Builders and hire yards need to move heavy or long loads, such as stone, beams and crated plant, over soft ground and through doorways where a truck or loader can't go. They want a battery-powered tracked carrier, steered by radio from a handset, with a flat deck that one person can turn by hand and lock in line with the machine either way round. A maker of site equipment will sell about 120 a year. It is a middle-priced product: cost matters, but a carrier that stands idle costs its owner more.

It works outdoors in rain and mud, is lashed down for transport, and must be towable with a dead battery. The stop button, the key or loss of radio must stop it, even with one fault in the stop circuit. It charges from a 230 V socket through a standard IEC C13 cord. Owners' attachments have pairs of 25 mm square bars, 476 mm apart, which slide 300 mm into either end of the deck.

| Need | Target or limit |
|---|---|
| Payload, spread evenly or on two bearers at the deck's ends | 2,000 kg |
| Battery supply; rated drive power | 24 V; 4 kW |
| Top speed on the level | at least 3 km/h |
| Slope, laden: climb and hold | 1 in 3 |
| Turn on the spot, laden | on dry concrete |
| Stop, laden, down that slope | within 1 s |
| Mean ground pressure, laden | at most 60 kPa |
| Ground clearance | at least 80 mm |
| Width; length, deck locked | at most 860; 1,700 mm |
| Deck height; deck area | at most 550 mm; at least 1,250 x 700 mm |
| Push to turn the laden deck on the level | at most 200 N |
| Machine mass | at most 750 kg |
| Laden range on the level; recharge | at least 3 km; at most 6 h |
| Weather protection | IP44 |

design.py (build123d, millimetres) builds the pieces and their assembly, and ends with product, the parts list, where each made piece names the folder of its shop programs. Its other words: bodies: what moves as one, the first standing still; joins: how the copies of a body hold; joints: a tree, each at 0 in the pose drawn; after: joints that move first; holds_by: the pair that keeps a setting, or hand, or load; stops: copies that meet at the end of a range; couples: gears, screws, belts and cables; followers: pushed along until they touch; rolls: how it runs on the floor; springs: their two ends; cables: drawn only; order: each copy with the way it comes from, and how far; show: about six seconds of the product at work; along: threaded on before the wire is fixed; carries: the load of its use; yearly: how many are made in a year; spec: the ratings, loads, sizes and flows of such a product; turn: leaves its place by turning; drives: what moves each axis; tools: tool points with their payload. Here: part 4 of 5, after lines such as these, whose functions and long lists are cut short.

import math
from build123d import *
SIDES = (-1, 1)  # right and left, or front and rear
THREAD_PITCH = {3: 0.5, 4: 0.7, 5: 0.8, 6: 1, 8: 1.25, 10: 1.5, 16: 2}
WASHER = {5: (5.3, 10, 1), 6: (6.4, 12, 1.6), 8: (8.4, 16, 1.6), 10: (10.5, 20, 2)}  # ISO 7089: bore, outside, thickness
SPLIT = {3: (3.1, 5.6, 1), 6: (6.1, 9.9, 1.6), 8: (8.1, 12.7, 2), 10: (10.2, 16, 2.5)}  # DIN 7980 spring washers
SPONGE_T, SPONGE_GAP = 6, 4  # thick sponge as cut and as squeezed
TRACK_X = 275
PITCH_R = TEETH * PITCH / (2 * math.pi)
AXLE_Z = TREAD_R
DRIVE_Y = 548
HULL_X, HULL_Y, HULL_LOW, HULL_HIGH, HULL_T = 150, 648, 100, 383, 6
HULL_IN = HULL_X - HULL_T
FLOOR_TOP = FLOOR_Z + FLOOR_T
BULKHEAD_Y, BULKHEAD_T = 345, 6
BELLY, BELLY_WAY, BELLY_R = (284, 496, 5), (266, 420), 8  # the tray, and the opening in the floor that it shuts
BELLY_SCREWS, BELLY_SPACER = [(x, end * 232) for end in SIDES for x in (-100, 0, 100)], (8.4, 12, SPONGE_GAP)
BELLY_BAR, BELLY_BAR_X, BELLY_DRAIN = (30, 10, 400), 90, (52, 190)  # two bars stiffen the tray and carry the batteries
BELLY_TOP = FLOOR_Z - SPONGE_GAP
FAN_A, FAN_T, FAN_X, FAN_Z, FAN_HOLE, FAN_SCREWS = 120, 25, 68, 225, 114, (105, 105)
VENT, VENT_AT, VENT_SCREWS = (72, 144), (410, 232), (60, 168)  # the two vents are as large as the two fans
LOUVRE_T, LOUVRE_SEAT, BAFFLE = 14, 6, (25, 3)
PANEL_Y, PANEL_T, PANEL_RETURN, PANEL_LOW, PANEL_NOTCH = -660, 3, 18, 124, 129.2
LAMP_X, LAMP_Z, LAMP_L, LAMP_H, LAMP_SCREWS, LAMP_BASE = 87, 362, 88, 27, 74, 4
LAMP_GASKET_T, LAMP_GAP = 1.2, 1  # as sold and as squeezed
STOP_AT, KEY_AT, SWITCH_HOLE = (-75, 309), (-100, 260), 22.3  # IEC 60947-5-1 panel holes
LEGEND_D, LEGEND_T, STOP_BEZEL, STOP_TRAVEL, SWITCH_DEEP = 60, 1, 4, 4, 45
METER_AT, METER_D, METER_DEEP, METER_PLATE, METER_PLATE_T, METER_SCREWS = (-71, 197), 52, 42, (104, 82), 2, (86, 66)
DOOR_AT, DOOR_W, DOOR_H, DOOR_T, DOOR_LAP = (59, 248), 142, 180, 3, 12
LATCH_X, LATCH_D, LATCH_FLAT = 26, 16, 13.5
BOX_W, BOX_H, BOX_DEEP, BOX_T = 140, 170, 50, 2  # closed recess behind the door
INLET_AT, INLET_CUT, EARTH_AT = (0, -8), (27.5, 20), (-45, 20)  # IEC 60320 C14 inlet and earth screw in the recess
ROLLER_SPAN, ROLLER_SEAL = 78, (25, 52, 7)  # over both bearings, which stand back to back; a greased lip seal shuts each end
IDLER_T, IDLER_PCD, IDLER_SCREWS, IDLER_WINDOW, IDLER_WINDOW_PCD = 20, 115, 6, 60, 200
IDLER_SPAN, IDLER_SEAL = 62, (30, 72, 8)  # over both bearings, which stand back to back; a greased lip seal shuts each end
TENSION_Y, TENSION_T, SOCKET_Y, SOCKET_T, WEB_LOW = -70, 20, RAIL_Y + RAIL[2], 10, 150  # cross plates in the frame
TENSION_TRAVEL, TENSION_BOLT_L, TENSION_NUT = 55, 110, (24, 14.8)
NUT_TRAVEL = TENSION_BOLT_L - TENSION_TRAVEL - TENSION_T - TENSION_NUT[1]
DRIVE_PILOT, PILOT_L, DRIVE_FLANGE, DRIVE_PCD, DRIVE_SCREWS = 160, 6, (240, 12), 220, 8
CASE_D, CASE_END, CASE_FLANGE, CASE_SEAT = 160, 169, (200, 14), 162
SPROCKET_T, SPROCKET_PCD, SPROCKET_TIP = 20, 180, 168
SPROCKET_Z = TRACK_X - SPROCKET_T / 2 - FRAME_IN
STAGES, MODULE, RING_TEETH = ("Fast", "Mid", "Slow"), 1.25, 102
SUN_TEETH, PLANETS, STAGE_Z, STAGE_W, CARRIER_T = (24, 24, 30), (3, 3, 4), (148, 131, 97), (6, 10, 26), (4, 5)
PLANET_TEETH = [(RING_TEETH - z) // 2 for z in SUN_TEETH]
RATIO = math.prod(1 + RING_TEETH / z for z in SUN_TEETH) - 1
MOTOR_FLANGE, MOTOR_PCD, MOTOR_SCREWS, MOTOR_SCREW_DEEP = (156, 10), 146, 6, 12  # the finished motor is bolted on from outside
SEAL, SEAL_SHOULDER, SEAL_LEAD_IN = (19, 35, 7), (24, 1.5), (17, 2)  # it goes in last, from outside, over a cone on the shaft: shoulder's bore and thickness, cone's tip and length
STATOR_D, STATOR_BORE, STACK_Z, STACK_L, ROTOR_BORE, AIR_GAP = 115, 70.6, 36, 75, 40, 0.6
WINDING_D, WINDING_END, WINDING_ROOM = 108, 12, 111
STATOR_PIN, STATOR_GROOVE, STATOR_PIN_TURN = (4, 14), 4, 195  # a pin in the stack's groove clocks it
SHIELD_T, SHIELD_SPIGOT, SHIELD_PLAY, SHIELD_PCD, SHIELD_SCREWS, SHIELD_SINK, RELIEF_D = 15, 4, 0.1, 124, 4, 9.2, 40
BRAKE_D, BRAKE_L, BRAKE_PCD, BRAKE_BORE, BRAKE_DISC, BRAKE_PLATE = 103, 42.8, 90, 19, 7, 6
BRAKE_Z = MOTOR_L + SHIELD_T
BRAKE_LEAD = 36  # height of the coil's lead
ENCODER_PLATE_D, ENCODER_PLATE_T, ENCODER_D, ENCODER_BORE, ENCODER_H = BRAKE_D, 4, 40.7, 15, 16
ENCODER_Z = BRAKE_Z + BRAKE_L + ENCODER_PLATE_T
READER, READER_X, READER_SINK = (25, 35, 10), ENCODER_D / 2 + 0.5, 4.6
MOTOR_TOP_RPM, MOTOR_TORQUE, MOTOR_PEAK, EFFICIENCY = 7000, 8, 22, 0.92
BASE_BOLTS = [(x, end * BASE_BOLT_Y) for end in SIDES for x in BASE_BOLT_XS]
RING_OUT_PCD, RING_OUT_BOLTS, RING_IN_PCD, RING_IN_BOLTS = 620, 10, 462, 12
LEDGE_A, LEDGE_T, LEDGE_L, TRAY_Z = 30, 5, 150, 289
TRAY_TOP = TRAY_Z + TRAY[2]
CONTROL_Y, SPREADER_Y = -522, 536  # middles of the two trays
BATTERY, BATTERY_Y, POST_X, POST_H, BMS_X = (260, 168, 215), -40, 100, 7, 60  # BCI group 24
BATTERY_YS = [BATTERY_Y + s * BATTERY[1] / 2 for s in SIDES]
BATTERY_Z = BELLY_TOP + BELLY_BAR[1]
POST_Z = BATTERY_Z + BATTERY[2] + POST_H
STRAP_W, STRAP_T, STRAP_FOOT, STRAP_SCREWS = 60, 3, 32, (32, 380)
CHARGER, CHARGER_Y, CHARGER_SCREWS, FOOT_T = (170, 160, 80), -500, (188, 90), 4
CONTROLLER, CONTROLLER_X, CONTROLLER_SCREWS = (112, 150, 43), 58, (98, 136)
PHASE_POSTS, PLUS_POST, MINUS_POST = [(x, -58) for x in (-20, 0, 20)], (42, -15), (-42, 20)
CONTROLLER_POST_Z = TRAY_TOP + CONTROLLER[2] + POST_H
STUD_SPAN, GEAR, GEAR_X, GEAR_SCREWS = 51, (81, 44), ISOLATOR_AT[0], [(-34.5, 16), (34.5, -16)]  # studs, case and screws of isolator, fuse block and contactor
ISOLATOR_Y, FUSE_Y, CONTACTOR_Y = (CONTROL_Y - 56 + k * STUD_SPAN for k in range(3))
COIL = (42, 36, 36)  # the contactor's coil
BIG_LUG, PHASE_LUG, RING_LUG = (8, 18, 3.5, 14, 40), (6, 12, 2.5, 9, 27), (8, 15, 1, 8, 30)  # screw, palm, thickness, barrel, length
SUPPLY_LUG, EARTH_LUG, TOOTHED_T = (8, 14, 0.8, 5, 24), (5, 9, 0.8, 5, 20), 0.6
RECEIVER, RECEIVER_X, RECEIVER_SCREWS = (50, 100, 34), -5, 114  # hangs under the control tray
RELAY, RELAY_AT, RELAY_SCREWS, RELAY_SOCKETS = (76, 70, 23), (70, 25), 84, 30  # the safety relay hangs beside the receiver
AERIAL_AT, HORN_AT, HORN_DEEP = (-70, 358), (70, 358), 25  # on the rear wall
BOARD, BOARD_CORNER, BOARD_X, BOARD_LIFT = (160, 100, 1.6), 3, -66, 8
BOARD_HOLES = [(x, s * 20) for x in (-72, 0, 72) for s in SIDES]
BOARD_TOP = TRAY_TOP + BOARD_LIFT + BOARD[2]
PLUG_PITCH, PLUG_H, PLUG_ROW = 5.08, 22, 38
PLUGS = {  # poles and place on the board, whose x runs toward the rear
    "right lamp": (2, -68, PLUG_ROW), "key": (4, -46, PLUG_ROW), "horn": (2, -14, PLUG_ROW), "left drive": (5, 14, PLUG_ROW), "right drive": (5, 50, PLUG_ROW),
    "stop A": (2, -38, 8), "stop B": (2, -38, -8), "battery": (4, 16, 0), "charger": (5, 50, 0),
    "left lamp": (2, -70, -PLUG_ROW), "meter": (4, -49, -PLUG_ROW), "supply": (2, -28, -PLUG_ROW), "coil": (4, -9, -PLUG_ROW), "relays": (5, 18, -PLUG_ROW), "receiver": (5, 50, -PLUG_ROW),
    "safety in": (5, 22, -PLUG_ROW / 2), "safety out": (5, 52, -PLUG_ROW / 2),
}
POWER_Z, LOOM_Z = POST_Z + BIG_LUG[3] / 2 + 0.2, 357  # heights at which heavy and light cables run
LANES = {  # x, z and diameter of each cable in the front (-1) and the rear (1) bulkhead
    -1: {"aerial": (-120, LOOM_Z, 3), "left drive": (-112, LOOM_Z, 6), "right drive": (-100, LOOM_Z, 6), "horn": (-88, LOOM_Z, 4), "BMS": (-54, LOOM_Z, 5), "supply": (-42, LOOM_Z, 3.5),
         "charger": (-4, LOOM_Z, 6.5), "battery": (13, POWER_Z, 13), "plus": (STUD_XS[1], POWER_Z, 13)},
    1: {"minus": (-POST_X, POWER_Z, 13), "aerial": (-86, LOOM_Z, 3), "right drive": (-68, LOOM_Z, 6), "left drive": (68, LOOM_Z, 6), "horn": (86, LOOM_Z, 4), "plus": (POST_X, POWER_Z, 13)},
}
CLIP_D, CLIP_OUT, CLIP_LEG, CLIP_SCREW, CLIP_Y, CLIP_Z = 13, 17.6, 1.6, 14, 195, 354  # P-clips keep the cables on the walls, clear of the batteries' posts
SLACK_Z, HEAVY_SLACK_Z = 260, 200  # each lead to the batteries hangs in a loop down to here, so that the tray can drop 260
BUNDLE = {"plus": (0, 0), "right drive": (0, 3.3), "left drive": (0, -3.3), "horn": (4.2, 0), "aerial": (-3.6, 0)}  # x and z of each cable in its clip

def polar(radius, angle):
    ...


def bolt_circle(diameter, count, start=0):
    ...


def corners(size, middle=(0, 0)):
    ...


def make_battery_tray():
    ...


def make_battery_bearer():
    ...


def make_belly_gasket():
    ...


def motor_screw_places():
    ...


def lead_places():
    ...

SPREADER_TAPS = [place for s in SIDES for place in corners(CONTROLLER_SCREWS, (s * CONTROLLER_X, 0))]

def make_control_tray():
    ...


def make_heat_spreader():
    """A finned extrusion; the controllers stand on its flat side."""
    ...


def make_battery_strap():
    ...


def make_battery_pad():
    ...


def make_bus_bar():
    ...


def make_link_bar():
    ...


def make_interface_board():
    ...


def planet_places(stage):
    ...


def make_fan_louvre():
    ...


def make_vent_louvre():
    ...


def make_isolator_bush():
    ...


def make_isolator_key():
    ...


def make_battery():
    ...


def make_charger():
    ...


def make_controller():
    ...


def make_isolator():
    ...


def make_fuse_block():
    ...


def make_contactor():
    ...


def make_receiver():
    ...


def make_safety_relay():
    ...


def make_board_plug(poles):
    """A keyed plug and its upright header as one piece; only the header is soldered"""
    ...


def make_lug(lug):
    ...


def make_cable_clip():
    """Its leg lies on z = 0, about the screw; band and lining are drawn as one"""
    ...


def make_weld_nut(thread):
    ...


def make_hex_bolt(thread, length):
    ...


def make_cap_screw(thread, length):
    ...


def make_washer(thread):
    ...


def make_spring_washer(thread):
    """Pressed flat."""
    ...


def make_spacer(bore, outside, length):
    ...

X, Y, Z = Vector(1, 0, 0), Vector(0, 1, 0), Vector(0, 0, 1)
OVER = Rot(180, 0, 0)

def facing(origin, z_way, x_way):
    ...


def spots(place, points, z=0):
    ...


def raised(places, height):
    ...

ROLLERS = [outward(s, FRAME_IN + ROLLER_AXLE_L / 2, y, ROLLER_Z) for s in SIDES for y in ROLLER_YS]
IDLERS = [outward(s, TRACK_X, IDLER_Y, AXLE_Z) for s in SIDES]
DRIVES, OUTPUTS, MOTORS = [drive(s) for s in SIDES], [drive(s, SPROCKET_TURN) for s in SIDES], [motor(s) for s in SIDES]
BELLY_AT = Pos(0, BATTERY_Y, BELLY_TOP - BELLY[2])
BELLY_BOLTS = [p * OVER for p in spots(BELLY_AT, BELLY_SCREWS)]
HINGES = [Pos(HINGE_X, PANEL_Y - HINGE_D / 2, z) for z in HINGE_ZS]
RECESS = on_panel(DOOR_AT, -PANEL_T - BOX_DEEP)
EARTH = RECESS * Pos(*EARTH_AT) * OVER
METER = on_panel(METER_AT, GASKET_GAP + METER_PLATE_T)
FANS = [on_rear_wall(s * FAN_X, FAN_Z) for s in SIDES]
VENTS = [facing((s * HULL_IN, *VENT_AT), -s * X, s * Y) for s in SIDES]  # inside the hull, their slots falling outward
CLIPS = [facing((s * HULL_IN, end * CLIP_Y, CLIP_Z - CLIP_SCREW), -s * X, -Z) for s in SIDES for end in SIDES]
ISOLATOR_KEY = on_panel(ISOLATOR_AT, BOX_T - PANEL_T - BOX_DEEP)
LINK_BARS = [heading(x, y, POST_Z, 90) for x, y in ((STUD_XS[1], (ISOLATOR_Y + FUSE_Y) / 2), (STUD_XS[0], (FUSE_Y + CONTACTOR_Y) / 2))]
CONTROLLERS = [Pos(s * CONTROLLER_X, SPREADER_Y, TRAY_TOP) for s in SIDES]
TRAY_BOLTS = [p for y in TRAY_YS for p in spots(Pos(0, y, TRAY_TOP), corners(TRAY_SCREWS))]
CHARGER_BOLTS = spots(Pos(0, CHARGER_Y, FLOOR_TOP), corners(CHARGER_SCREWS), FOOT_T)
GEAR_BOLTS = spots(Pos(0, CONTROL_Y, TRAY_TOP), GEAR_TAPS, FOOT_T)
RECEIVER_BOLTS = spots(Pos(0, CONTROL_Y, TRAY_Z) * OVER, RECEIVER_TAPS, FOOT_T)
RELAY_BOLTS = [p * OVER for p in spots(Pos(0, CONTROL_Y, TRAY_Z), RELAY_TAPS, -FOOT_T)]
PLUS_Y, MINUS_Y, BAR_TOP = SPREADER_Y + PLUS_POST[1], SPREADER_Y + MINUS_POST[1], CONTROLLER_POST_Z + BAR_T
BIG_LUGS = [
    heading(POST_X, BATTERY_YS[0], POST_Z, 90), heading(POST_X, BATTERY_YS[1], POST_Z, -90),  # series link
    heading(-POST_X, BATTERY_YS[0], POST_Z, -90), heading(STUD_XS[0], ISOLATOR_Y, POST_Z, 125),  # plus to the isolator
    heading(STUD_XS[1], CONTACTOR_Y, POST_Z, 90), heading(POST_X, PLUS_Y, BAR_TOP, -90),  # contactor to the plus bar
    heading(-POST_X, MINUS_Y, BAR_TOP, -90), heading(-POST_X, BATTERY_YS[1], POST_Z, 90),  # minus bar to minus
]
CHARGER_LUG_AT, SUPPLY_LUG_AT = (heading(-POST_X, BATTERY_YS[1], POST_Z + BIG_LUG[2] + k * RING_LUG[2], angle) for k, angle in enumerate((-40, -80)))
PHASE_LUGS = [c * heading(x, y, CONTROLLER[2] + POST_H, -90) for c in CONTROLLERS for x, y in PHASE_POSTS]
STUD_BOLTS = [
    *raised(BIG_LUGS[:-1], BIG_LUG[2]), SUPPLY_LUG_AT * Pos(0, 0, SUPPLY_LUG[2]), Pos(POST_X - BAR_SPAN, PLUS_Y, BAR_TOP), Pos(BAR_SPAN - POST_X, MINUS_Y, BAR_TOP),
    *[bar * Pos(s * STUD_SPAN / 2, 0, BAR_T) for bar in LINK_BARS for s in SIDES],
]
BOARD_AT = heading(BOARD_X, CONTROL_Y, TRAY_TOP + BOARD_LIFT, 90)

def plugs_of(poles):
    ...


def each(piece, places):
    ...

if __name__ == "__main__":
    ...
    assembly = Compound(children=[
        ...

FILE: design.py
        *each(make_fan_louvre(), raised(FANS, FAN_T)),  # Fan louvre
        *each(make_cap_screw(4, 35), [p for f in FANS for p in spots(f, corners(FAN_SCREWS), FAN_T + LOUVRE_SEAT)]),  # Fan screw
        *each(make_vent_louvre(), VENTS),  # Vent louvre
        *each(make_cap_screw(4, 12), [p for v in VENTS for p in spots(v, corners(VENT_SCREWS), LOUVRE_SEAT)]),  # Vent screw

        BELLY_AT * make_battery_tray(),  # Battery tray-1
        *each(make_battery_bearer(), [facing((s * BELLY_BAR_X, BATTERY_Y, BELLY_TOP + BELLY_BAR[1] / 2), Y, X) for s in SIDES]),  # Battery bearer
        Location((0, BATTERY_Y, BELLY_TOP)) * make_belly_gasket(),  # Belly gasket-1
        *each(make_spacer(*BELLY_SPACER), spots(BELLY_AT, BELLY_SCREWS, BELLY[2])),  # Belly spacer
        *each(make_weld_nut(8), spots(Pos(0, BATTERY_Y, FLOOR_TOP), BELLY_SCREWS)),  # Belly nut
        *each(make_washer(8), BELLY_BOLTS),  # Belly washer
        *each(make_hex_bolt(8, 25), raised(BELLY_BOLTS, WASHER[8][2])),  # Belly bolt
        *each(make_battery(), [Pos(0, y, BATTERY_Z) for y in BATTERY_YS]),  # Battery
        Location((0, BATTERY_Y, BELLY_TOP)) * make_battery_strap(),  # Battery strap-1
        Location((0, BATTERY_Y, BATTERY_Z + BATTERY[2] + SPONGE_GAP - SPONGE_T)) * make_battery_pad(),  # Battery pad-1
        *each(make_cap_screw(5, 8), spots(Pos(0, BATTERY_Y, BELLY_TOP), corners(STRAP_SCREWS), STRAP_T)),  # Strap screw
        Location((0, CHARGER_Y, FLOOR_TOP)) * make_charger(),  # Charger-1
        *each(make_washer(5), CHARGER_BOLTS),  # Charger washer
        *each(make_cap_screw(5, 10), raised(CHARGER_BOLTS, WASHER[5][2])),  # Charger screw
        Location((0, CONTROL_Y, TRAY_Z)) * make_control_tray(),  # Control tray-1
        Location((0, SPREADER_Y, TRAY_Z)) * make_heat_spreader(),  # Heat spreader-1
        *each(make_washer(5), TRAY_BOLTS),  # Tray washer
        *each(make_cap_screw(5, 12), raised(TRAY_BOLTS, WASHER[5][2])),  # Tray screw
        *each(make_controller(), CONTROLLERS),  # Controller
        *each(make_cap_screw(5, 10), spots(Pos(0, SPREADER_Y, TRAY_TOP), SPREADER_TAPS, FOOT_T)),  # Controller screw
        Location((GEAR_X, ISOLATOR_Y, TRAY_TOP)) * make_isolator(),  # Isolator-1
        ISOLATOR_KEY * make_isolator_bush(),  # Isolator bush-1
        ISOLATOR_KEY * make_isolator_key(),  # Isolator key-1
        Location((GEAR_X, FUSE_Y, TRAY_TOP)) * make_fuse_block(),  # Fuse block-1
        Location((GEAR_X, CONTACTOR_Y, TRAY_TOP)) * make_contactor(),  # Contactor-1
        *each(make_washer(5), GEAR_BOLTS),  # Switchgear washer
        *each(make_cap_screw(5, 10), raised(GEAR_BOLTS, WASHER[5][2])),  # Switchgear screw
        *each(make_link_bar(), LINK_BARS),  # Link bar
        Location((RECEIVER_X, CONTROL_Y, TRAY_Z)) * OVER * make_receiver(),  # Receiver-1
        *each(make_washer(5), RECEIVER_BOLTS),  # Receiver washer
        *each(make_cap_screw(5, 10), raised(RECEIVER_BOLTS, WASHER[5][2])),  # Receiver screw
        Location((RELAY_AT[0], CONTROL_Y + RELAY_AT[1], TRAY_Z)) * OVER * make_safety_relay(),  # Safety relay-1
        *each(make_washer(5), RELAY_BOLTS),  # Relay washer
        *each(make_cap_screw(5, 10), raised(RELAY_BOLTS, WASHER[5][2])),  # Relay screw
        BOARD_AT * make_interface_board(),  # Interface board-1
        *each(make_spacer(3.2, 6, BOARD_LIFT), spots(BOARD_AT, BOARD_HOLES, -BOARD_LIFT)),  # Board spacer
        *each(make_cap_screw(3, 16), spots(BOARD_AT, BOARD_HOLES, BOARD[2])),  # Board screw
        *each(make_board_plug(2), plugs_of(2)),  # Two-pole plug
        *each(make_board_plug(4), plugs_of(4)),  # Four-pole plug
        *each(make_board_plug(5), plugs_of(5)),  # Five-pole plug
        *each(make_bus_bar(), [Pos(PLUS_POST[0], PLUS_Y, CONTROLLER_POST_Z), Pos(MINUS_POST[0], MINUS_Y, CONTROLLER_POST_Z)]),  # Bus bar
        *each(make_lug(BIG_LUG), BIG_LUGS),  # Battery lug
        CHARGER_LUG_AT * make_lug(RING_LUG),  # Ring terminal-1
        SUPPLY_LUG_AT * make_lug(SUPPLY_LUG),  # Supply terminal-1
        *each(make_lug(PHASE_LUG), PHASE_LUGS),  # Phase lug
        *each(make_spring_washer(8), STUD_BOLTS),  # Terminal washer
        *each(make_hex_bolt(8, 20), raised(STUD_BOLTS, SPLIT[8][2])),  # Terminal bolt
        *each(make_spring_washer(6), raised(PHASE_LUGS, PHASE_LUG[2])),  # Phase washer
        *each(make_hex_bolt(6, 12), raised(PHASE_LUGS, PHASE_LUG[2] + SPLIT[6][2])),  # Phase bolt
        *each(make_cable_clip(), CLIPS),  # Cable clip
        *each(make_cap_screw(5, 8), raised(CLIPS, CLIP_LEG)),  # Clip screw
    ])


# ---------------------------------------------------------------- the product

NAMES = ("right", "left")
BLACK, YELLOW = "#26272a paint", "#fbb800 paint"
S235, S355, C45, ALUMINIUM = "mild steel S235", "structural steel S355", "steel C45", "aluminium 6061-T6"
FINAL_DRIVE = "planetary track gearbox 120.3:1, three stages, 2500 N m, with towing disconnect, turning case 160, pilot 160"
MOTOR_KIT = "frameless motor 115 x 75, buried magnets, 24 V, 2 kW from 2400 rpm, 8 N m at 100 A, peak 22 N m, top speed 7000 rpm, with thermistor"
BRAKE = "spring-applied holding brake with strong springs, 12 N m, 24 V 25 W, bore 19, 103 x 42.8"
ENCODER = "bearingless shaft encoder, pole wheel 41 with bore 15 and side head, 16384 steps"
SLEWING_RING = "flanged four-point ball slewing ring bearing 648 x 434 x 56, sealed, flanges drilled to order"
# Stop button, key switch, meter, latch, horn, aerial, fans and louvres seal to their walls with the thin flat washers they are sold with, which are not drawn
STOP_BUTTON = "emergency stop button 22 mm, twist release, 2 NC, 10 A, IP66"
KEY_SWITCH = "panel key switch 22 mm, 2 positions, maintained, 2 NO, 10 A, IP66"
GAUGE = "battery and hour meter 52 mm, 24 V, CAN, IP65"
LAMP = "LED lamp 24 V 3 W, three diodes, surface mount on its own gasket, IP67"
HINGE = "lift-off steel barrel hinge for welding, 10 x 40"
QUARTER_TURN = "quarter-turn cam latch 16 with wing knob, cam 35, sealed to IP65"
SOUNDER = "panel sounder 22 mm, 24 V 20 mA, 95 dB, IP67"
PUCK = "puck aerial 868 MHz, M12 stud, IP67"
MAIN_SWITCH = "battery isolator switch 48 V 300 A, quarter turn, with removable key on a long shaft"


def made(name, material, finish, **more):
    return {name: {"folder": name.lower().replace(" ", "_"), "material": material, "finish": finish, **more}}


def bought(name, sold_as, material, finish, grams, **more):
    return {name: {"bought": sold_as, "material": material, "finish": finish, "grams": grams, **more}}


def standard(sizes, **more):
    return {name: {"bought": size, **more} for name, size in sizes.items()}


def thread(d, start, end, pitch=None, male=False):
    return {"male": male, "d": d, "pitch": pitch or THREAD_PITCH[d], "from": list(start), "to": list(end)}


def tapped(d, places, top, bottom):
    return [thread(d, (x, y, top), (x, y, bottom)) for x, y in places]


def studs(span, top):
    return tapped(8, [(-span / 2, 0), (span / 2, 0)], top, top - 16)


def copies(name, count, group=0):
    """The names of count copies in a row; group 0 is the first such row."""
    return [f"{name}-{group * count + k + 1}" for k in range(count)]


def one(*names, k=0):
    return [f"{name}-{k + 1}" for name in names]


DOOR_PARTS = [*one("Door", "Door gasket", "Latch barrel", "Latch nut"), *copies("Hinge socket half", 2)]
DECK_RIBS = [*copies("Long rib", 2), *copies("Outer rib", 2)]
DECK_FLANGES = [*copies("Side flange", 4), *copies("Middle flange", 2)]
DECK_PARTS = [*one("Deck skin", "Ring seat", "Slewing ring inner", "Lock bracket", "Lock sleeve", "Lock guide", "Lock spring"), *DECK_RIBS, *copies("Cross rib", 2), *copies("Seat rib", 4),
              *DECK_FLANGES, *copies("Notch bar", 4), *copies("Deck socket", 4), *copies("Tube plug", 4), *copies("Ring washer", RING_IN_BOLTS), *copies("Inner ring bolt", RING_IN_BOLTS)]
LOCK_PARTS = one("Lock rod", "Lock handle", "Handle disc", "Lock collar", "Spring pin")
BASE_PARTS = [*one("Turntable base", "Slewing ring outer"), *copies("Lock fork", 2), *copies("Outer ring washer", RING_OUT_BOLTS), *copies("Outer ring bolt", 6), *copies("Short ring bolt", 4)]
ON_BATTERIES = (1, 2, 3, 8)  # the lugs, washers and bolts on the batteries' posts
PLUG_PIECES = {2: "Two-pole plug", 4: "Four-pole plug", 5: "Five-pole plug"}
BOARD_PLUGS = [copy for poles, name in PLUG_PIECES.items() for copy in copies(name, len(plugs_of(poles)))]


def joined(how, first, *others):
    return [[first, other, how] for other in others]


def put(names, way=Z, travel=400):
    return {"put": [names] if isinstance(names, str) else list(names), "from": list(way), "travel": travel}


def group(name, first, *steps):
    return {"group": name, "steps": [{"put": [first] if isinstance(first, str) else first}, *steps]}


def hinge(name, on, at, axis=X, **more):
    return {"name": name, "type": "hinge", "on": on, "moves": name, "at": list(at), "axis": list(axis), **more}


def mouth(place, lug):
    """Where a cable enters a lug, and a point a little further along it."""
    return [(place * Pos(lug[4] + ahead, 0, lug[3] / 2 + 0.2)).position for ahead in (0, 30)]


def cable(d, finish, *way):
    """A cable in the hull along the given corners, each rounded to a bend that it can take."""
    way = [Vector(p) for p in way]
    ahead = [(b - a).normalized() for a, b in zip(way, way[1:])]
    through = [(way[0], ahead[0])]
    for corner, before, after in zip(way[1:], ahead, ahead[1:]):
        if (turn := before.get_angle(after)) > 1:
            reach = 3.3 * d * math.tan(math.radians(turn / 2))
            through += [(corner - before * reach, before), (corner + after * reach, after)]
    through.append((way[-1], ahead[-1]))
    return {"d": d, "finish": finish, "through": [["hull", [round(v, 2) for v in p], [round(v, 4) for v in w]] for p, w in through]}


def lane(end, name, ahead=1):
    """Two corners that keep a cable straight in its hole of a cable plate; ahead: 1 toward the rear, -1 toward the front."""
    x, z, _ = LANES[end][name]
    return [(x, end * BULKHEAD_Y + s * ahead * 33, z) for s in SIDES]


def through_bay(name, ahead=1):
    """From one bulkhead to the other through the two clips on a wall: the plus cable on the left, the light ones on the right."""
    s, (aside, up) = 1 if name == "plus" else -1, BUNDLE[name]
    held = [(s * (HULL_IN - gap) + aside, y, CLIP_Z + up) for gap, y in ((CLIP_OUT / 2, CLIP_Y + 25), (CLIP_OUT / 2, CLIP_Y - 12), (CLIP_D / 2 + 0.5, CLIP_Y - 30))]
    return [*lane(-1, name), *[(x, -y, z) for x, y, z in held], *held[::-1], *lane(1, name)][::ahead]


def slack(x, first, last, top, low=SLACK_Z):
    """The four corners of a loop that hangs between y first and y last."""
    return [(x, first, top), (x, first, low), (x, last, low), (x, last, top)]


def to_plug(name, height, pole=0):
    """The last two corners of a cable that drops into its plug on the board; a single wire goes to pole -1 or 1."""
    _, x, y = PLUGS[name]
    at = (BOARD_AT * Pos(x + pole * PLUG_PITCH / 2, y)).position
    return [(at.X, at.Y, z) for z in (height, BOARD_TOP + PLUG_H)]

def motor_cables(k):
    s, m, socket_y, socket_z = SIDES[k], MOTORS[k], SPREADER_Y - CONTROLLER[1] / 2 - 18, TRAY_TOP + 20
    ways = sorted(([(m * Pos(x, y, z)).position for z in (STACK_Z + STACK_L + WINDING_END - 3, BRAKE_Z + 29)] for x, y in lead_places()), key=lambda way: way[0].Z)
    ends = sorted((mouth(lug, PHASE_LUG)[0] for lug in PHASE_LUGS[3 * k:3 * k + 3]), key=lambda end: -abs(end.X))
    leads = [cable(8, "orange silicone", start, bend, (bend.X, 455, bend.Z), (end.X, 385, bend.Z), (end.X, 385, end.Z), end) for (start, bend), end in zip(ways, ends)]
    brake, encoder = ([(m * Pos(r, 0, z)).position for r in (radius, 100)] for radius, z in ((BRAKE_D / 2, BRAKE_Z + BRAKE_LEAD + 2), (READER_X + READER[0], ENCODER_Z + READER[2] / 2)))
    fan = [Vector(s * 104, y, 262) for y in (HULL_Y, 450)]
    for d, (start, bend), x in ((4.5, encoder, 43), (4, brake, 50), (4, ways[-1], 58), (4, fan, 74)):
        leads.append(cable(d, "grey plastic", start, bend, (s * x, 416, bend.Z), (s * x, 416, socket_z), (s * x, socket_y, socket_z)))
    name = f"{NAMES[k]} drive"
    x = LANES[1][name][0]
    over_board = [(LANES[-1][name][0], -480, LOOM_Z)] * k
    return leads + [cable(6, "grey plastic", (x, socket_y, socket_z), (x, 404, socket_z), (x, 404, LOOM_Z), *through_bay(name, -1), *over_board, *to_plug(name, LOOM_Z))]


def power_cables():
    big, charger_ring, board_ring, earth = [mouth(p, BIG_LUG)[0] for p in BIG_LUGS], mouth(CHARGER_LUG_AT, RING_LUG), mouth(SUPPLY_LUG_AT, SUPPLY_LUG), mouth(EARTH, EARTH_LUG)[0]
    high, charger_face, gap_y = big[5].Z, CHARGER_Y + CHARGER[1] / 2, -BULKHEAD_Y - 33
    minus_x, plus_x, supply_x = (LANES[-1][name][0] for name in ("charger", "battery", "supply"))
    tab, isolator_bend = (RECESS * Pos(*INLET_AT, BOX_T - 24)).position, (BIG_LUGS[3] * Pos(BIG_LUG[4] + 15, 0, POWER_Z - POST_Z)).position
    plus_loop = [(x, -262, z) for x, z in ((-POST_X, POWER_Z), (-POST_X, HEAVY_SLACK_Z), (plus_x, HEAVY_SLACK_Z), (plus_x, POWER_Z))]
    return [
        cable(13, "red rubber", big[0], big[1]),
        cable(13, "red rubber", big[2], *plus_loop, *lane(-1, "battery", -1), isolator_bend, big[3]),
        cable(13, "red rubber", big[4], *through_bay("plus"), (POST_X, 440, high), big[5]),
        cable(13, "black rubber", big[6], (-POST_X, 440, high), *lane(1, "minus", -1), *slack(-POST_X, 265, 165, POWER_Z, HEAVY_SLACK_Z), big[7]),
        cable(6.5, "red rubber", (70, charger_face, 150), (70, gap_y, 150), (133, gap_y, 312), (133, FUSE_Y, 312), (GEAR_X + GEAR[0] / 2, FUSE_Y, 312)),
        cable(6.5, "black rubber", (minus_x, charger_face, 150), (minus_x, gap_y, 150), *lane(-1, "charger"), *slack(minus_x, -285, -235, LOOM_Z), (minus_x, BATTERY_Y - 40, LOOM_Z), *charger_ring[::-1]),
        cable(7, "black rubber", tab - 2 * Z, (tab.X, -540, tab.Z - 2), (tab.X, -540, FLOOR_TOP + CHARGER[2])),
        cable(3, "green plastic", tab + 3 * Z, (tab.X, -560, tab.Z + 3), (tab.X, -560, earth.Z), (tab.X, earth.Y, earth.Z), earth),
        cable(3.5, "red plastic", (GEAR_X - GEAR[0] / 2, FUSE_Y - 12, 305), (0, FUSE_Y - 12, 305), (0, FUSE_Y - 12, 345), *to_plug("supply", 345, -1)),
        cable(3.5, "black plastic", *board_ring, (supply_x, BATTERY_Y - 40, LOOM_Z), *slack(supply_x, -235, -285, LOOM_Z), *lane(-1, "supply", -1), (supply_x, -520, LOOM_Z), *to_plug("supply", LOOM_Z, 1)),
    ]


def signal_cables():
    behind, charger_face, gap_y = PANEL_Y + SWITCH_DEEP, CHARGER_Y + CHARGER[1] / 2, -BULKHEAD_Y - 33
    relays, receiver, aerial = ((RECEIVER_X, CONTROL_Y + k * 30, TRAY_Z - RECEIVER[2] - 4) for k in (-1, 0, 1))
    coil, bms_x = (GEAR_X - GEAR[0] / 2 - COIL[0] + 8, CONTACTOR_Y), LANES[-1]["BMS"][0]
    safety = [(RELAY_AT[0] + s * RELAY_SOCKETS / 2, CONTROL_Y + RELAY_AT[1], TRAY_Z - RELAY[2] - 4) for s in SIDES]
    return [
        *[cable(5, "grey plastic", socket, (*socket[:2], 245), (-47, y, 245), (-47, y, z), *to_plug(name, z)) for socket, name, y, z in zip(safety, ("safety out", "safety in"), (-418, -406), (344, 350))],
        cable(5, "grey plastic", (*coil, TRAY_TOP + COIL[2]), (*coil, 366), *to_plug("coil", 366)),
        *[cable(5, "grey plastic", (x, behind - LEGEND_T, STOP_AT[1] + 3), (x, -596, STOP_AT[1] + 3), (x, -596, 348), *to_plug(name, 348)) for x, name in ((STOP_AT[0] - 5, "stop A"), (STOP_AT[0] + 5, "stop B"))],
        cable(5, "grey plastic", (KEY_AT[0] + 4, behind - 6, KEY_AT[1] + 19), (KEY_AT[0] + 4, behind - 6, 354), (KEY_AT[0] + 4, -594, 354), *to_plug("key", 354)),
        cable(5, "grey plastic", (METER * Pos(0, 0, -METER_DEEP)).position, (METER_AT[0], -602, METER_AT[1]), (-40, -610, 250), (-40, -610, 352), *to_plug("meter", 352)),
        *[cable(4, "black plastic", (s * LAMP_X, PANEL_Y - LAMP_GAP, LAMP_Z), (s * LAMP_X, -625, LAMP_Z), *to_plug(f"{name} lamp", LAMP_Z)) for s, name in zip(SIDES, NAMES)],
        cable(6, "grey plastic", relays, (*relays[:2], 210), (-16, -400, 210), (-16, -400, 356), (-16, -480, 356), *to_plug("relays", 356)),
        cable(6, "grey plastic", receiver, (*receiver[:2], 224), (-28, -400, 224), (-28, -400, 348), *to_plug("receiver", 348)),
        cable(6, "grey plastic", (BOARD_X, charger_face, 150), (BOARD_X, -395, 150), (BOARD_X, -395, 348), *to_plug("charger", 348)),
        cable(5, "grey plastic", (BMS_X, BATTERY_YS[1], POST_Z), *[(BMS_X, y, 352) for y in BATTERY_YS[::-1]], (BMS_X, BATTERY_YS[0], POST_Z)),
        cable(5, "grey plastic", (-BMS_X, BATTERY_YS[0], POST_Z), (-BMS_X, BATTERY_YS[0], LOOM_Z), *slack(bms_x, -235, -285, LOOM_Z), *lane(-1, "BMS", -1), (bms_x, -478, LOOM_Z), *to_plug("battery", LOOM_Z)),
        cable(3, "black plastic", aerial, (*aerial[:2], 238), (LANES[-1]["aerial"][0], gap_y, 238), *through_bay("aerial"), (-86, 560, LOOM_Z), (AERIAL_AT[0], 600, AERIAL_AT[1]), (AERIAL_AT[0], HULL_Y - 14, AERIAL_AT[1])),
        cable(4, "black plastic", (HORN_AT[0], HULL_Y - HORN_DEEP, HORN_AT[1]), (HORN_AT[0], 600, HORN_AT[1]), (86, 570, LOOM_Z), *through_bay("horn", -1), (-88, -510, LOOM_Z), *to_plug("horn", LOOM_Z)),
    ]


def planets(stage, k):
    return copies(f"{STAGES[stage]} planet", PLANETS[stage], k)


def gearbox_parts(k):
    return [*one("Drive spindle", "Drive case", "Drive lid", "Face seal", "Input coupling", "Sun shaft", "Fast sun", "Fast carrier", "Planet carrier", k=k), *copies("Oil plug", 3, k),
            *copies("Main bearing inner", 2, k), *copies("Main bearing outer", 2, k), *planets(0, k), *planets(1, k), *planets(2, k)]


def bearing(name, k):
    return one(f"{name} bearing inner", f"{name} bearing outer", k=k)


def side_bodies(k):
    side = NAMES[k]
    return {
        f"{side} sprocket": [*one("Drive case", "Drive lid", "Face seal", "Sprocket", k=k), *copies("Oil plug", 3, k), *copies("Main bearing outer", 2, k), *copies("Sprocket washer", DRIVE_SCREWS, k), *copies("Sprocket screw", DRIVE_SCREWS, k)],
        f"{side} rotor": [*one("Motor shaft", "Rotor", "Sun key", "Brake key", "Input coupling", "Sun shaft", "Fast sun", "Brake disc", "Encoder ring", "Encoder set screw", k=k), *copies("Motor bearing inner", 2, k)],
        f"{side} fast carrier": one("Fast carrier", k=k),
        f"{side} carrier": one("Planet carrier", k=k),
        **{f"{side} {stage.lower()} planet {n + 1}": [name] for j, stage in enumerate(STAGES) for n, name in enumerate(planets(j, k))},
        f"{side} yoke": [*one("Idler axle", "Yoke bridge", "Push tube", "Push pad", k=k), *copies("Slide block", 2, k), *copies("Yoke screw", 4, k), *copies("Idler bearing inner", 2, k), *copies("Idler bearing shim", 2, k), *copies("Idler circlip", 2, k)],
        f"{side} idler": [*one("Idler disc", "Idler hub", k=k), *copies("Idler washer", IDLER_SCREWS, k), *copies("Idler screw", IDLER_SCREWS, k), *copies("Idler bearing outer", 2, k), *copies("Idler seal", 2, k)],
        f"{side} tension bolt": one("Tension bolt", k=k),
        f"{side} lock nut": one("Tension nut", k=k),
        **{f"{side} roller {n + 1}": [name, *copies("Roller bearing outer", 2, 5 * k + n), *copies("Roller seal", 2, 5 * k + n)] for n, name in enumerate(copies("Roller", 5, k))},
    }


def side_joints(k):
    side, s, axis = NAMES[k], SIDES[k], DRIVES[k].position
    turns, line = 360 * (TENSION_BOLT_L - NUT_TRAVEL + 4) / THREAD_PITCH[16], [s * TRACK_X, TENSION_Y, AXLE_Z]
    return [
        hinge(f"{side} sprocket", "hull", (s * TRACK_X, DRIVE_Y, AXLE_Z)),
        hinge(f"{side} rotor", "hull", (MOTORS[k] * Pos(0, 0, STACK_Z + STACK_L / 2)).position),
        hinge(f"{side} fast carrier", "hull", axis + s * STAGE_Z[1] * X),
        hinge(f"{side} carrier", "hull", axis + s * STAGE_Z[2] * X),
        *[hinge(f"{side} {STAGES[j].lower()} planet {n + 1}", on, p.position) for j, on in enumerate((f"{side} fast carrier", f"{side} carrier", "hull")) for n, p in enumerate(spots(DRIVES[k], planet_places(j), STAGE_Z[j] + STAGE_W[j] / 2))],
        {"name": f"{side} tension bolt", "type": "screw", "on": "hull", "moves": f"{side} tension bolt", "at": line, "axis": list(Y), "pitch": THREAD_PITCH[16], "range": [0, turns], "comes_out": True, "after": {f"{side} lock nut": 180}},
        {"name": f"{side} lock nut", "type": "screw", "on": f"{side} tension bolt", "moves": f"{side} lock nut", "at": line, "axis": list(Y), "pitch": THREAD_PITCH[16], "range": [0, 360 * NUT_TRAVEL / THREAD_PITCH[16]]},
        # The track as drawn is taut at 0; the yoke has 20 mm more ahead of this to take up a stretched one
        {"name": f"{side} yoke", "type": "slide", "on": "hull", "moves": f"{side} yoke", "at": list(IDLERS[k].position), "axis": list(Y), "range": [0, TENSION_TRAVEL]},
        hinge(f"{side} idler", f"{side} yoke", IDLERS[k].position),
        *[hinge(f"{side} roller {n + 1}", "hull", ROLLERS[5 * k + n].position) for n in range(5)],
    ]


def side_couples(k):
    side, (case, sun, fast_carrier, carrier, sprocket, disc, track) = NAMES[k], one("Drive case", "Fast sun", "Fast carrier", "Planet carrier", "Sprocket", "Idler disc", "Track", k=k)
    lead = [math.prod(1 + RING_TEETH / z for z in SUN_TEETH[j + 1:]) for j in range(3)]  # turns of the ring against each carrier, in one turn of the sprocket
    geared = lambda follower, ratio, *between: {"follows": f"{side} {follower}", "drive": f"{side} sprocket", "ratio": ratio, "between": list(between), "unit": True}
    belted = lambda follower, wheel: {"follows": f"{side} {follower}", "drive": f"{side} sprocket", "between": [wheel, sprocket], "belt": track}
    return [
        geared("rotor", -RATIO, sun, f"Drive lid-{k + 1}"),
        *[geared(f"{stage.lower()} planet {n + 1}", lead[j] * RING_TEETH / PLANET_TEETH[j], name, case) for j, stage in enumerate(STAGES) for n, name in enumerate(planets(j, k))],
        {**geared("carrier", -PLANET_TEETH[2] / SUN_TEETH[2], carrier, planets(2, k)[0]), "drive": f"{side} slow planet 1"},
        {**geared("fast carrier", (lead[0] - 1) / (lead[1] - 1), fast_carrier, carrier), "drive": f"{side} carrier"},
        belted("idler", disc),
        *[belted(f"roller {n + 1}", name) for n, name in enumerate(copies("Roller", 5, k))],
    ]


def side_joins(k):
    side, inner, outer = f"Hull side-{k + 1}", f"Inner plate-{k + 1}", f"{NAMES[k].capitalize()} outer plate-1"
    spacers, webs, rails = [*copies("Cross member", 3, k), f"Motor tunnel-{k + 1}"], one("End plate", "Tension plate", "Socket plate", k=k), copies("Slide rail", 4, k)
    (shaft, housing, axle), saddles = one("Motor shaft", "Motor housing", "Idler axle", k=k), copies("Roller saddle", 2, k)
    return [
        *joined("weld", side, "Hull floor-1", "Hull top-1", "Front panel-1", *copies("Bulkhead", 2), *copies("Tray ledge", 2, k), f"Battery rail-{k + 1}", *spacers,
                *copies("Base bar", 2), *copies("Ring bearer", 2), "Air baffle-1", "Tow plate-1"),
        *joined("weld", inner, outer, *spacers[:3], *webs, *rails[:2], saddles[0]),
        *joined("weld", f"Drive plate-{k + 1}", inner, spacers[3]),
        *joined("weld", outer, *webs, *rails[2:], saddles[1], *one("Lashing eye", "Idler doubler", k=k), *copies("Side nut", 2, k)),
        *joined("weld", f"Socket plate-{k + 1}", *rails[2:]),
        *joined("weld", f"Push tube-{k + 1}", *one("Yoke bridge", "Push pad", k=k)),
        *joined("press", f"Idler hub-{k + 1}", *copies("Idler bearing outer", 2, k), *copies("Idler seal", 2, k)),
        *joined("press", axle, *copies("Slide block", 2, k)),
        *joined("snap", axle, *copies("Idler circlip", 2, k)),
        *joined("press", shaft, *copies("Motor bearing inner", 2, k), *one("Sun key", "Brake key", k=k)),
        *joined("glue", shaft, f"Rotor-{k + 1}"),
        *joined("press", housing, *one("Stator", "Stator pin", "Shaft seal", k=k)),
        *joined("press", f"Motor shield-{k + 1}", *copies("Lead bush", 4, k)),
    ]


def roller_joins(n):
    roller, axle = one("Roller", "Roller axle", k=n)
    return [*joined("press", roller, *copies("Roller bearing outer", 2, n), *copies("Roller seal", 2, n)), *joined("snap", axle, *copies("Roller circlip", 2, n))]


def frame_steps(k):
    out, outer, rails, saddles = SIDES[k] * X, f"{NAMES[k].capitalize()} outer plate-1", copies("Slide rail", 4, k), copies("Roller saddle", 2, k)
    return [
        put([*copies("Cross member", 3, k), f"Motor tunnel-{k + 1}"], out),
        group(f"{NAMES[k]} inner plate", f"Inner plate-{k + 1}", put(f"Drive plate-{k + 1}", Y), put([*rails[:2], saddles[0]], out)),
        put(f"@{NAMES[k]} inner plate", out),
        group(f"{NAMES[k]} frame", outer, put([*rails[2:], *copies("Side nut", 2, k)], -out), put(one("Tension plate", "Socket plate", k=k), -Z), put(saddles[1], -Z),
              put(f"Lashing eye-{k + 1}", out), put(f"Idler doubler-{k + 1}")),
        put(f"@{NAMES[k]} frame", out),
        put(f"End plate-{k + 1}", out),
    ]


def wheel_steps(name, n, out):
    """Two cups are pressed into a wheel and their greased cones laid in; the axle slides through both by hand; then shims, circlips and seals."""
    shims, clips, seals = (copies(f"{name} {part}", 2, n) for part in ("bearing shim", "circlip", "seal"))
    return [put(bearing(name, 2 * n), -out, 40), put(bearing(name, 2 * n + 1), out, 40), put(f"{name} axle-{n + 1}", out, 130),
            put(shims[0], -out, 40), put(shims[1], out, 40), put(clips[0], -out, 40), put(clips[1], out, 40), put(seals[0], -out, 30), put(seals[1], out, 30)]


def running_gear_steps(k):
    side, out, blocks = NAMES[k], SIDES[k] * X, copies("Slide block", 2, k)
    steps = [
        group(f"{side} tension bolt", f"Tension bolt-{k + 1}", put(f"Tension nut-{k + 1}", -Y, 80)),
        put(f"@{side} tension bolt", Y, 600),
        group(f"{side} pusher", f"Yoke bridge-{k + 1}", put(f"Push tube-{k + 1}", Y, 50), put(f"Push pad-{k + 1}", Y, 50)),
        group(f"{side} idler", f"Idler hub-{k + 1}", put(f"Idler disc-{k + 1}", -out, 60), *[put(copies(f"Idler {name}", IDLER_SCREWS, k), -out, 50) for name in ("washer", "screw")], *wheel_steps("Idler", k, out),
              put(blocks[0], -out, 30), put(blocks[1], out, 30), put(f"@{side} pusher", Y, 50), put(copies("Yoke screw", 4, k), Y, 250)),
        put(f"@{side} idler", -Y, 650),
    ]
    for n in range(5 * k, 5 * k + 5):
        steps += [group(f"roller {n + 1}", f"Roller-{n + 1}", *wheel_steps("Roller", n, out)), put(f"@roller {n + 1}", -Z, 100)]
    return steps + [put(copies("Roller shim", 5, k), -Z, 40), put(copies("Roller washer", 5, k), out, 60), put(copies("Roller spring washer", 5, k), out, 60), put(copies("Roller bolt", 5, k), out, 200),
                    put(f"Track skid-{k + 1}", Z, 150), *[put(copies(f"Skid {name}", 2, k), Z, 150) for name in ("sleeve", "washer", "screw")]]


def drive_steps(k):
    side, out = NAMES[k], SIDES[k] * X
    radial = (MOTORS[k] * Pos(1, 0, 0)).position - MOTORS[k].position
    pin_way = (MOTORS[k] * Pos(polar(1, STATOR_PIN_TURN))).position - MOTORS[k].position
    return [
        group(f"{side} rotor", f"Motor shaft-{k + 1}", put(f"Rotor-{k + 1}", -out, 180), put(bearing("Motor", 2 * k), out, 60), put(bearing("Motor", 2 * k + 1), -out, 100)),
        group(f"{side} motor shield", f"Motor shield-{k + 1}", put(copies("Lead bush", 4, k), -out, 20)),
        # The rotor is lowered in between centres, one of them through the housing's open nose; seal and key follow, and the motor is run before it goes on its gearbox
        group(f"{side} motor", f"Motor housing-{k + 1}", put(f"Stator pin-{k + 1}", pin_way, 20), put(one("Stator", "Windings", k=k), -out, 120),
              put(f"@{side} rotor", -out, 180), put(f"Wave washer-{k + 1}", -out, 100), put(f"@{side} motor shield", -out, 110), put(copies("Shield screw", SHIELD_SCREWS, k), -out, 100), put(f"Brake key-{k + 1}", radial, 80),
              put(one("Brake body", "Brake armature", "Brake disc", k=k), -out, 80), put(f"Encoder plate-{k + 1}", -out, 30), put(copies("Brake screw", 3, k), -out, 90),
              put(f"Encoder ring-{k + 1}", -out, 30), put(f"Encoder set screw-{k + 1}", -radial, 70), put(f"Encoder reader-{k + 1}", -out, 30),
              *[put(copies(f"Reader {name}", 2, k), -out, 30) for name in ("washer", "screw")],
              put(one("Shaft seal", "Motor O-ring", k=k), out, 45), put(f"Sun key-{k + 1}", radial, 80)),
        group(f"{side} drive", gearbox_parts(k), put(f"@{side} motor", -out, 50), put(copies("Motor screw", MOTOR_SCREWS, k), -out, 230)),
        *[{"put": names, "path": [list(-40 * out), [0, 120, 0], [0, 0, 350]]} for names in (one("Vent louvre", k=k), copies("Vent screw", 4, k))],
        put(f"@{side} drive", out, 400),
        *[put(copies(f"Drive {name}", DRIVE_SCREWS, k), out, 200) for name in ("washer", "screw")],
        put(f"Sprocket-{k + 1}", out, 150),
        *[put(copies(f"Sprocket {name}", DRIVE_SCREWS, k), out, 150) for name in ("washer", "screw")],
    ]


def hull_steps():
    return [
        {"put": ["Hull floor-1"]}, put("Hull side-1", -X), put("Hull side-2", X), put(copies("Bulkhead", 2)), put(["Access tube-1", *copies("Belly nut", 6)]), put(copies("Battery rail", 2)), put(copies("Tray ledge", 4)),
        put([*copies("Base bar", 2), *copies("Ring bearer", 2), "Air baffle-1"]), put("Tow plate-1", Y, 100),
        group("panel", "Front panel-1", put(copies("Panel nut", 4), Y), put("Socket box-1", Y), put(copies("Box end", 2), Y), put("Guard ledge-1", -Y), put(copies("Hinge pin half", 2), -Y)),
        put("@panel"), put("Hull top-1"), put("Base packer-1"), *frame_steps(0), *frame_steps(1),
    ]


def panel_steps():
    inside = lambda name, back=45, aside=0: {"put": [name], "path": [[0, back, 0], [aside, 0, 0], [0, 0, 250]] if aside else [[0, back, 0], [0, 0, 250]]}
    return [
        put([*copies("Drain plug", 2), "Access plug-1"], -Z, 40),
        {"put": ["Charger-1"], "path": [[0, 0, 20], [0, CONTROL_Y - CHARGER_Y, 0], [0, 0, 350]]}, put(copies("Charger washer", 4)), put(copies("Charger screw", 4)),
        put("Stop legend-1", -Y, 80), put(one("Stop body", "Stop head"), -Y, 80), inside("Stop nut-1", 70), inside("Stop contacts-1", 70),
        put(one("Key switch", "Key barrel", "Key"), -Y, 80), inside("Key nut-1", 100, 30), inside("Key contacts-1", 100, 30),
        group("meter", "Meter plate-1", put(one("Meter", "Meter dial", "Meter display"), -Y, 60), put("Meter nut-1", Y, 60), put("Meter gasket-1", Y, 60)),
        put(copies("Meter spacer", 4), -Y, 80), put("@meter", -Y, 100), put(copies("Meter washer", 4), -Y, 80), put(copies("Meter screw", 4), -Y, 80),
        put("Mains inlet-1", -Y, 150), inside("Inlet boot-1"), inside("Earth lug-1"), inside("Earth screw-1"), put("Toothed washer-1", -Y, 150), put("Earth nut-1", -Y, 150),
        put(copies("Lamp gasket", 2), -Y, 80), *[put(one("Lamp base", "Lamp reflector", "Lamp lens", k=k), -Y, 80) for k in (0, 1)], put(copies("Lamp screw", 4), -Y, 80),
        put("Aerial-1", Y, 40), inside("Aerial nut-1", -45), put("Horn-1", Y, 40), inside("Horn nut-1", -45),
        put(copies("Fan", 2), Y, 60), put(copies("Fan louvre", 2), Y, 60), put(copies("Fan screw", 8), Y, 60),
    ]


def electrics_steps():
    from_wall = lambda name, k, n: {"put": [f"{name}-{2 * k + n + 1}"], "path": [[-SIDES[k] * 30, 0, 0], [0, -SIDES[n] * 60, 0], [0, 0, -300]]}
    on_batteries = lambda name: [f"{name}-{n}" for n in ON_BATTERIES]
    elsewhere = lambda name, count: [copy for copy in copies(name, count) if copy not in on_batteries(name)]
    return [
        *[{"put": [f"{name} cable plate-1"], "path": [[0, end * 15, 0], [0, 0, -10], [0, end * 100, 0], [0, 0, 200]]} for end, name in zip(SIDES, ("Front", "Rear"))],
        *[from_wall(name, k, n) for name in ("Cable clip", "Clip screw") for k in (0, 1) for n in (0, 1)],
        group("strap", "Battery strap-1", put("Battery pad-1", -Z, 250)),
        group("battery tray", "Battery tray-1", put(copies("Battery bearer", 2), Z, 30), put("Drain plug-3", -Z, 30), put("Belly gasket-1", Z, 30), put(copies("Belly spacer", 6), Z, 30),
              put("Battery-1"), put("Battery-2"), put("@strap"), put(copies("Strap screw", 4)), put(on_batteries("Battery lug"), Z, 50), put("Ring terminal-1", Z, 50), put("Supply terminal-1", Z, 50),
              put(on_batteries("Terminal washer"), Z, 50), put(on_batteries("Terminal bolt"), Z, 50)),
        put("@battery tray", -Z, 300), put(copies("Belly washer", 6), -Z, 50), put(copies("Belly bolt", 6), -Z, 50),
        group("board", "Interface board-1", put(BOARD_PLUGS, Z, 30)),
        group("control tray", "Control tray-1", put(one("Receiver", "Safety relay"), -Z, 50), *[put([*copies(f"Receiver {name}", 2), *copies(f"Relay {name}", 2)], -Z, 50) for name in ("washer", "screw")]),
        put("@control tray"), put("Heat spreader-1"), put(copies("Tray washer", 8)), put(copies("Tray screw", 8)),
        put([*copies("Controller", 2), *one("Isolator", "Fuse block", "Contactor"), *copies("Board spacer", 6)]), put("@board"), put(copies("Switchgear washer", 6)),
        put([*copies("Controller screw", 8), *copies("Switchgear screw", 6), *copies("Board screw", 6)]), put("Isolator bush-1", -Y, 150), put("Isolator key-1", -Y, 150),
        put([*copies("Bus bar", 2), *copies("Link bar", 2)]), {"put": elsewhere("Battery lug", len(BIG_LUGS)), "path": [[0, 0, 20], [0, -20, 0], [0, 0, 300]]}, put(copies("Phase lug", 6)),
        put([*elsewhere("Terminal washer", len(STUD_BOLTS)), *copies("Phase washer", 6)]), put([*elsewhere("Terminal bolt", len(STUD_BOLTS)), *copies("Phase bolt", 6)]),
        put(copies("Hatch gasket", 2), Z, 50), put(copies("Cover spacer", 20), Z, 50), put(copies("Hatch cover", 2), Z, 50), put(copies("Cover washer", 20), Z, 50), put(copies("Cover bolt", 20), Z, 50),
    ]


def door_steps():
    return [
        group("door", "Door-1", put(copies("Hinge socket half", 2), X, 30), put("Door gasket-1", Y, 30), put(one("Latch barrel", "Latch knob"), -Y, 40), put("Latch nut-1", Y, 30)),
        {"put": ["@door"], "turn": {"at": list(HINGES[0].position), "axis": list(Z), "angle": 90}, "path": [[0, 0, 15], [0, -80, 0]]},
        {"put": ["Latch cam-1"], "path": [[0, 12, 0], [30, 0, 0], [0, -100, 0]], "aside": {name: [DOOR_W, -DOOR_W, 0] for name in [*DOOR_PARTS, "Latch knob-1"]}},
    ]


def turntable_steps():
    return [
        group("lock rod", "Lock rod-1", put("Handle disc-1", -Y, 40), put("Lock handle-1", -Y, 40)),
        group("base", "Turntable base-1", put(copies("Lock fork", 2), Z, 30), put(one("Slewing ring outer", "Slewing ring inner"), Z, 100),
              put(copies("Outer ring washer", RING_OUT_BOLTS), Z, 60), put([*copies("Outer ring bolt", 6), *copies("Short ring bolt", 4)], Z, 80)),
        group("turntable", "Deck skin-1", put(DECK_RIBS, -Z, 100), put(copies("Cross rib", 2), -Z, 100), put(copies("Seat rib", 4), -Z, 100), put(copies("Notch bar", 4), -Z, 100),
              put("Ring seat-1", -Z, 100), put(DECK_FLANGES, -Z, 100),
              put(copies("Deck socket", 2), -Y), put(copies("Deck socket", 2, 1), Y), put("Lock bracket-1", -Y, 50), put(one("Lock sleeve", "Lock guide"), -Z, 100),
              {"put": ["Lock spring-1"], "path": [[0, 70, 0], [0, 0, -100]]}, put("Lock collar-1", -Z, 100), put("@lock rod", -Y, 450), put("Spring pin-1", -Z, 100),
              put(copies("Tube plug", 2), -Y, 50), put(copies("Tube plug", 2, 1), Y, 50),
              put("@base", -Z, 100), *[{**put(copies(name, RING_IN_BOLTS), -Z, 60), "aside": {part: [0, 0, -300] for part in BASE_PARTS}} for name in ("Ring washer", "Inner ring bolt")]),
        put("@turntable", Z, 100),
        *[{**put(copies(name, len(BASE_BOLTS)), Z, 60), "aside": {part: [0, 0, 300] for part in [*DECK_PARTS, *LOCK_PARTS]}} for name in ("Base washer", "Base bolt")],
    ]


def closing_steps(k):
    out = SIDES[k] * X
    # The track is endless: with the idler run back, it is hooked on the sprocket and levered over the idler from the side
    return [{"put": [f"Track-{k + 1}"], "in_place": "wound"}, put(f"Tension cover-{k + 1}", out, 80), put(copies("Side washer", 2, k), out, 80), put(copies("Side bolt", 2, k), out, 80)]


def driven(ahead):
    """The machine so many mm ahead, with the turn of both sprockets that takes it there."""
    return {"roll": ahead, **{f"{side} sprocket": round(math.degrees(ahead / PITCH_R), 1) for side in NAMES}}


OUTPUT_TORQUE = RATIO * EFFICIENCY

product = {
    "name": "Electric tracked carrier, 2 t, with turning deck",
    "yearly": 120,
    "pieces": {
        **{k: v for name in ("Hull floor", "Front panel", "Socket box", "Box end", "Guard ledge", "Cross member", "Motor tunnel", "Tray ledge", "Battery rail", "Hatch cover",
                             "Slide rail", "Tension cover", "Meter plate", "Door", "Push tube", "Battery strap", "Base packer", "Air baffle", "Access tube") for k, v in made(name, S235, BLACK).items()},
        **{k: v for name in ("Hull side", "Bulkhead", "Hull top", "Inner plate", "Drive plate", "Right outer plate", "Left outer plate", "End plate", "Lashing eye", "Idler doubler", "Socket plate", "Yoke bridge", "Push pad",
                             "Base bar", "Ring bearer", "Battery tray", "Battery bearer", "Roller saddle", "Turntable base", "Lock fork", "Tow plate") for k, v in made(name, S355, BLACK).items()},
        **{k: v for name in ("Deck socket", "Lock bracket", "Lock sleeve") for k, v in made(name, S235, YELLOW).items()},
        **{k: v for name in ("Deck skin", "Long rib", "Outer rib", "Cross rib", "Seat rib", "Ring seat", "Side flange", "Middle flange", "Notch bar", "Lock guide") for k, v in made(name, S355, YELLOW).items()},
        **{k: v for name in ("Roller", "Idler disc", "Idler hub") for k, v in made(name, C45, BLACK).items()},
        **{k: v for name in ("Roller axle", "Idler axle") for k, v in made(name, C45, "zinc steel").items()},
        **{k: v for name in ("Control tray", "Motor housing", "Encoder plate") for k, v in made(name, ALUMINIUM, "aluminium").items()},
        **{k: v for name in ("Hatch gasket", "Door gasket", "Meter gasket", "Belly gasket", "Battery pad") for k, v in made(name, "foam", "black foam").items()},
        **made("Sprocket", "wear steel 450 HB", BLACK), **made("Tension plate", S355, BLACK, threads=tapped(16, [(0, 0)], TENSION_T, 0)),
        **made("Motor shaft", C45, "steel"), **made("Motor shield", C45, "steel"), **made("Slide block", S355, "zinc steel"),
        **made("Lock rod", "alloy steel 42CrMo4", BLACK), **made("Lock handle", S355, BLACK), **made("Handle disc", S355, BLACK), **made("Lock collar", S355, "zinc steel"), **made("Lock spring", "stainless steel 304", "stainless steel"),
        **made("Track skid", "HDPE", "#2c2c2e plastic"), **made("Bus bar", "copper", "tin"), **made("Link bar", "copper", "tin"), **made("Interface board", "FR4", "green"),
        **made("Heat spreader", "aluminium 6063-T6", "aluminium"),

        **bought("Track", "rubber track belt 230 x 48 x 66, steel cords and core bars", "rubber", "black rubber", 58000),
        **bought("Drive spindle", FINAL_DRIVE, "ductile iron", BLACK, 8600, threads=tapped(5, motor_screw_places(), -PILOT_L, MOTOR_SCREW_DEEP - PILOT_L)),
        **bought("Drive case", FINAL_DRIVE, "alloy steel 42CrMo4", BLACK, 8700, threads=tapped(10, bolt_circle(SPROCKET_PCD, DRIVE_SCREWS), SPROCKET_Z, SPROCKET_Z - CASE_FLANGE[1])),
        **bought("Drive lid", FINAL_DRIVE, "cast iron", BLACK, 1500), **bought("Oil plug", FINAL_DRIVE, "steel", "blackened steel", 17), **bought("Face seal", FINAL_DRIVE, "cast iron", "dark grey steel", 300),
        **bought("Main bearing inner", FINAL_DRIVE, "bearing steel 100Cr6", "steel", 330), **bought("Main bearing outer", FINAL_DRIVE, "bearing steel 100Cr6", "steel", 520),
        **{k: v for name, grams in (("Input coupling", 200), ("Sun shaft", 90), ("Fast sun", 40), ("Fast carrier", 360), ("Planet carrier", 590), ("Fast planet", 80), ("Mid planet", 130), ("Slow planet", 260))
           for k, v in bought(name, FINAL_DRIVE, "case-hardening steel 16MnCr5", "steel", grams).items()},
        **bought("Stator", MOTOR_KIT, "laminated silicon steel", "steel", 2680), **bought("Windings", MOTOR_KIT, "copper, potted", "copper", 1380), **bought("Rotor", MOTOR_KIT, "steel with neodymium magnets", "nickel", 1440),
        **bought("Brake body", BRAKE, S235, "zinc steel", 1150), **bought("Brake armature", BRAKE, S235, "dark grey steel", 340), **bought("Brake disc", BRAKE, "steel hub, aluminium disc with linings", "black", 150),
        **bought("Encoder ring", ENCODER, S235, "blackened steel", 112, threads=[thread(4, (-13.5, 0, ENCODER_H - 4), (-ENCODER_BORE / 2, 0, ENCODER_H - 4))]), **bought("Encoder reader", ENCODER, "zinc", "zinc", 32),
        **{k: v for name, (bore, outside, width), kind, grams in (("Shaft", SEAL, "A, fkm", 10), ("Roller", ROLLER_SEAL, "AS with dust lip, nbr", 22), ("Idler", IDLER_SEAL, "AS with dust lip, nbr", 45))
           for k, v in bought(f"{name} seal", f"rotary shaft seal {bore} x {outside} x {width}, type {kind}", "rubber", "black rubber", grams).items()},
        **bought("Lead bush", "rubber cable bush for a 10 mm hole, bore 8, 15 long", "rubber", "black rubber", 0.8),
        **bought("Sun key", "parallel key DIN6885 A 5 x 5 x 20, steel C45", C45, "steel", 3.7), **bought("Brake key", "parallel key DIN6885 A 6 x 6 x 14, steel C45", C45, "steel", 3.6),
        **{k: v for name, sold_as, grams in (("Idler", "taper roller bearing 30306, 30 x 72 x 20.75", (260, 130)), ("Roller", "taper roller bearing 30205, 25 x 52 x 16.25", (100, 50)))
           for part, mass in zip(("inner", "outer"), grams) for k, v in bought(f"{name} bearing {part}", sold_as, "bearing steel 100Cr6", "steel", mass).items()},
        **bought("Roller bearing shim", "shim ring DIN 988 25 x 35 x 1, from a set of 0.8 to 1.2", "steel", "steel", 3.7),
        **bought("Idler bearing shim", "shim ring DIN 988 30 x 42 x 1, from a set of 0.8 to 1.2", "steel", "steel", 5.3),
        **bought("Roller circlip", "shaft circlip DIN 471 25 x 1.2, groove 23.9 x 1.3", "spring steel", "blackened steel", 1.8, flexible=True),
        **bought("Idler circlip", "shaft circlip DIN 471 30 x 1.5, groove 28.6 x 1.6", "spring steel", "blackened steel", 3.3, flexible=True),
        **bought("Slewing ring outer", SLEWING_RING, C45, BLACK, 15000), **bought("Slewing ring inner", SLEWING_RING, C45, BLACK, 16000),
        **bought("Spring pin", "slotted spring pin ISO 8752 4 x 32", "spring steel", "blackened steel", 1.8),

        **bought("Tube plug", "tube end plug for tube 30 x 30 x 1-2.5", "polyethylene", "black plastic", 4.9), **bought("Drain plug", "rubber drain grommet with a slit lip, for a 12 mm hole, 5 mm panel", "rubber", "black rubber", 1.4),
        **bought("Access plug", "rubber drain grommet with a slit lip, for a 28 mm hole, 5 mm panel", "rubber", "black rubber", 3.5),
        **bought("Lamp gasket", LAMP, "rubber", "black rubber", 2.5), **bought("Lamp base", LAMP, "aluminium", "black paint", 25), **bought("Lamp reflector", LAMP, "PC", "chrome", 5), **bought("Lamp lens", LAMP, "PC", "clear", 9),
        **bought("Stop legend", "emergency stop legend disc 60 x 22", "PVC", "#f2c500 plastic", 3),
        **bought("Stop body", STOP_BUTTON, "PA6", "black plastic", 14, threads=[thread(22, (0, 0, 0), (0, 0, -12), 1.5, True)]), **bought("Stop head", STOP_BUTTON, "PA6", "#d8281c plastic", 16),
        **bought("Stop nut", STOP_BUTTON, "PA6", "grey plastic", 4, threads=[thread(22, (0, 0, 0), (0, 0, 5), 1.5)]), **bought("Stop contacts", STOP_BUTTON, "PA6", "grey plastic", 28),
        **bought("Key switch", KEY_SWITCH, "zinc", "chrome", 30, threads=[thread(22, (0, 0, -2), (0, 0, -12), 1.5, True)]),
        **bought("Key barrel", KEY_SWITCH, "zinc", "black paint", 20), **bought("Key", KEY_SWITCH, "brass", "nickel", 8),
        **bought("Key nut", KEY_SWITCH, "PA6", "grey plastic", 4, threads=[thread(22, (0, 0, 0), (0, 0, 5), 1.5)]), **bought("Key contacts", KEY_SWITCH, "PA6", "grey plastic", 28),
        **bought("Meter", GAUGE, "ABS", "black plastic", 70, threads=[thread(METER_D, (0, 0, 0), (0, 0, -METER_DEEP), 1.5, True)]), **bought("Meter dial", GAUGE, "PC", "#8d8f92 plastic", 3), **bought("Meter display", GAUGE, "glass", "#4c5a48 plastic", 2),
        **bought("Meter nut", GAUGE, "ABS", "black plastic", 6, threads=[thread(METER_D, (0, 0, 0), (0, 0, 6), 1.5)]),
        **bought("Hinge pin half", HINGE, S235, BLACK, 14), **bought("Hinge socket half", HINGE, S235, BLACK, 9),
        **bought("Latch barrel", QUARTER_TURN, "zinc", "black paint", 10, threads=[thread(LATCH_D, (0, 0, 0), (0, 0, -8), 1, True)]), **bought("Latch knob", QUARTER_TURN, "zinc", "black paint", 16),
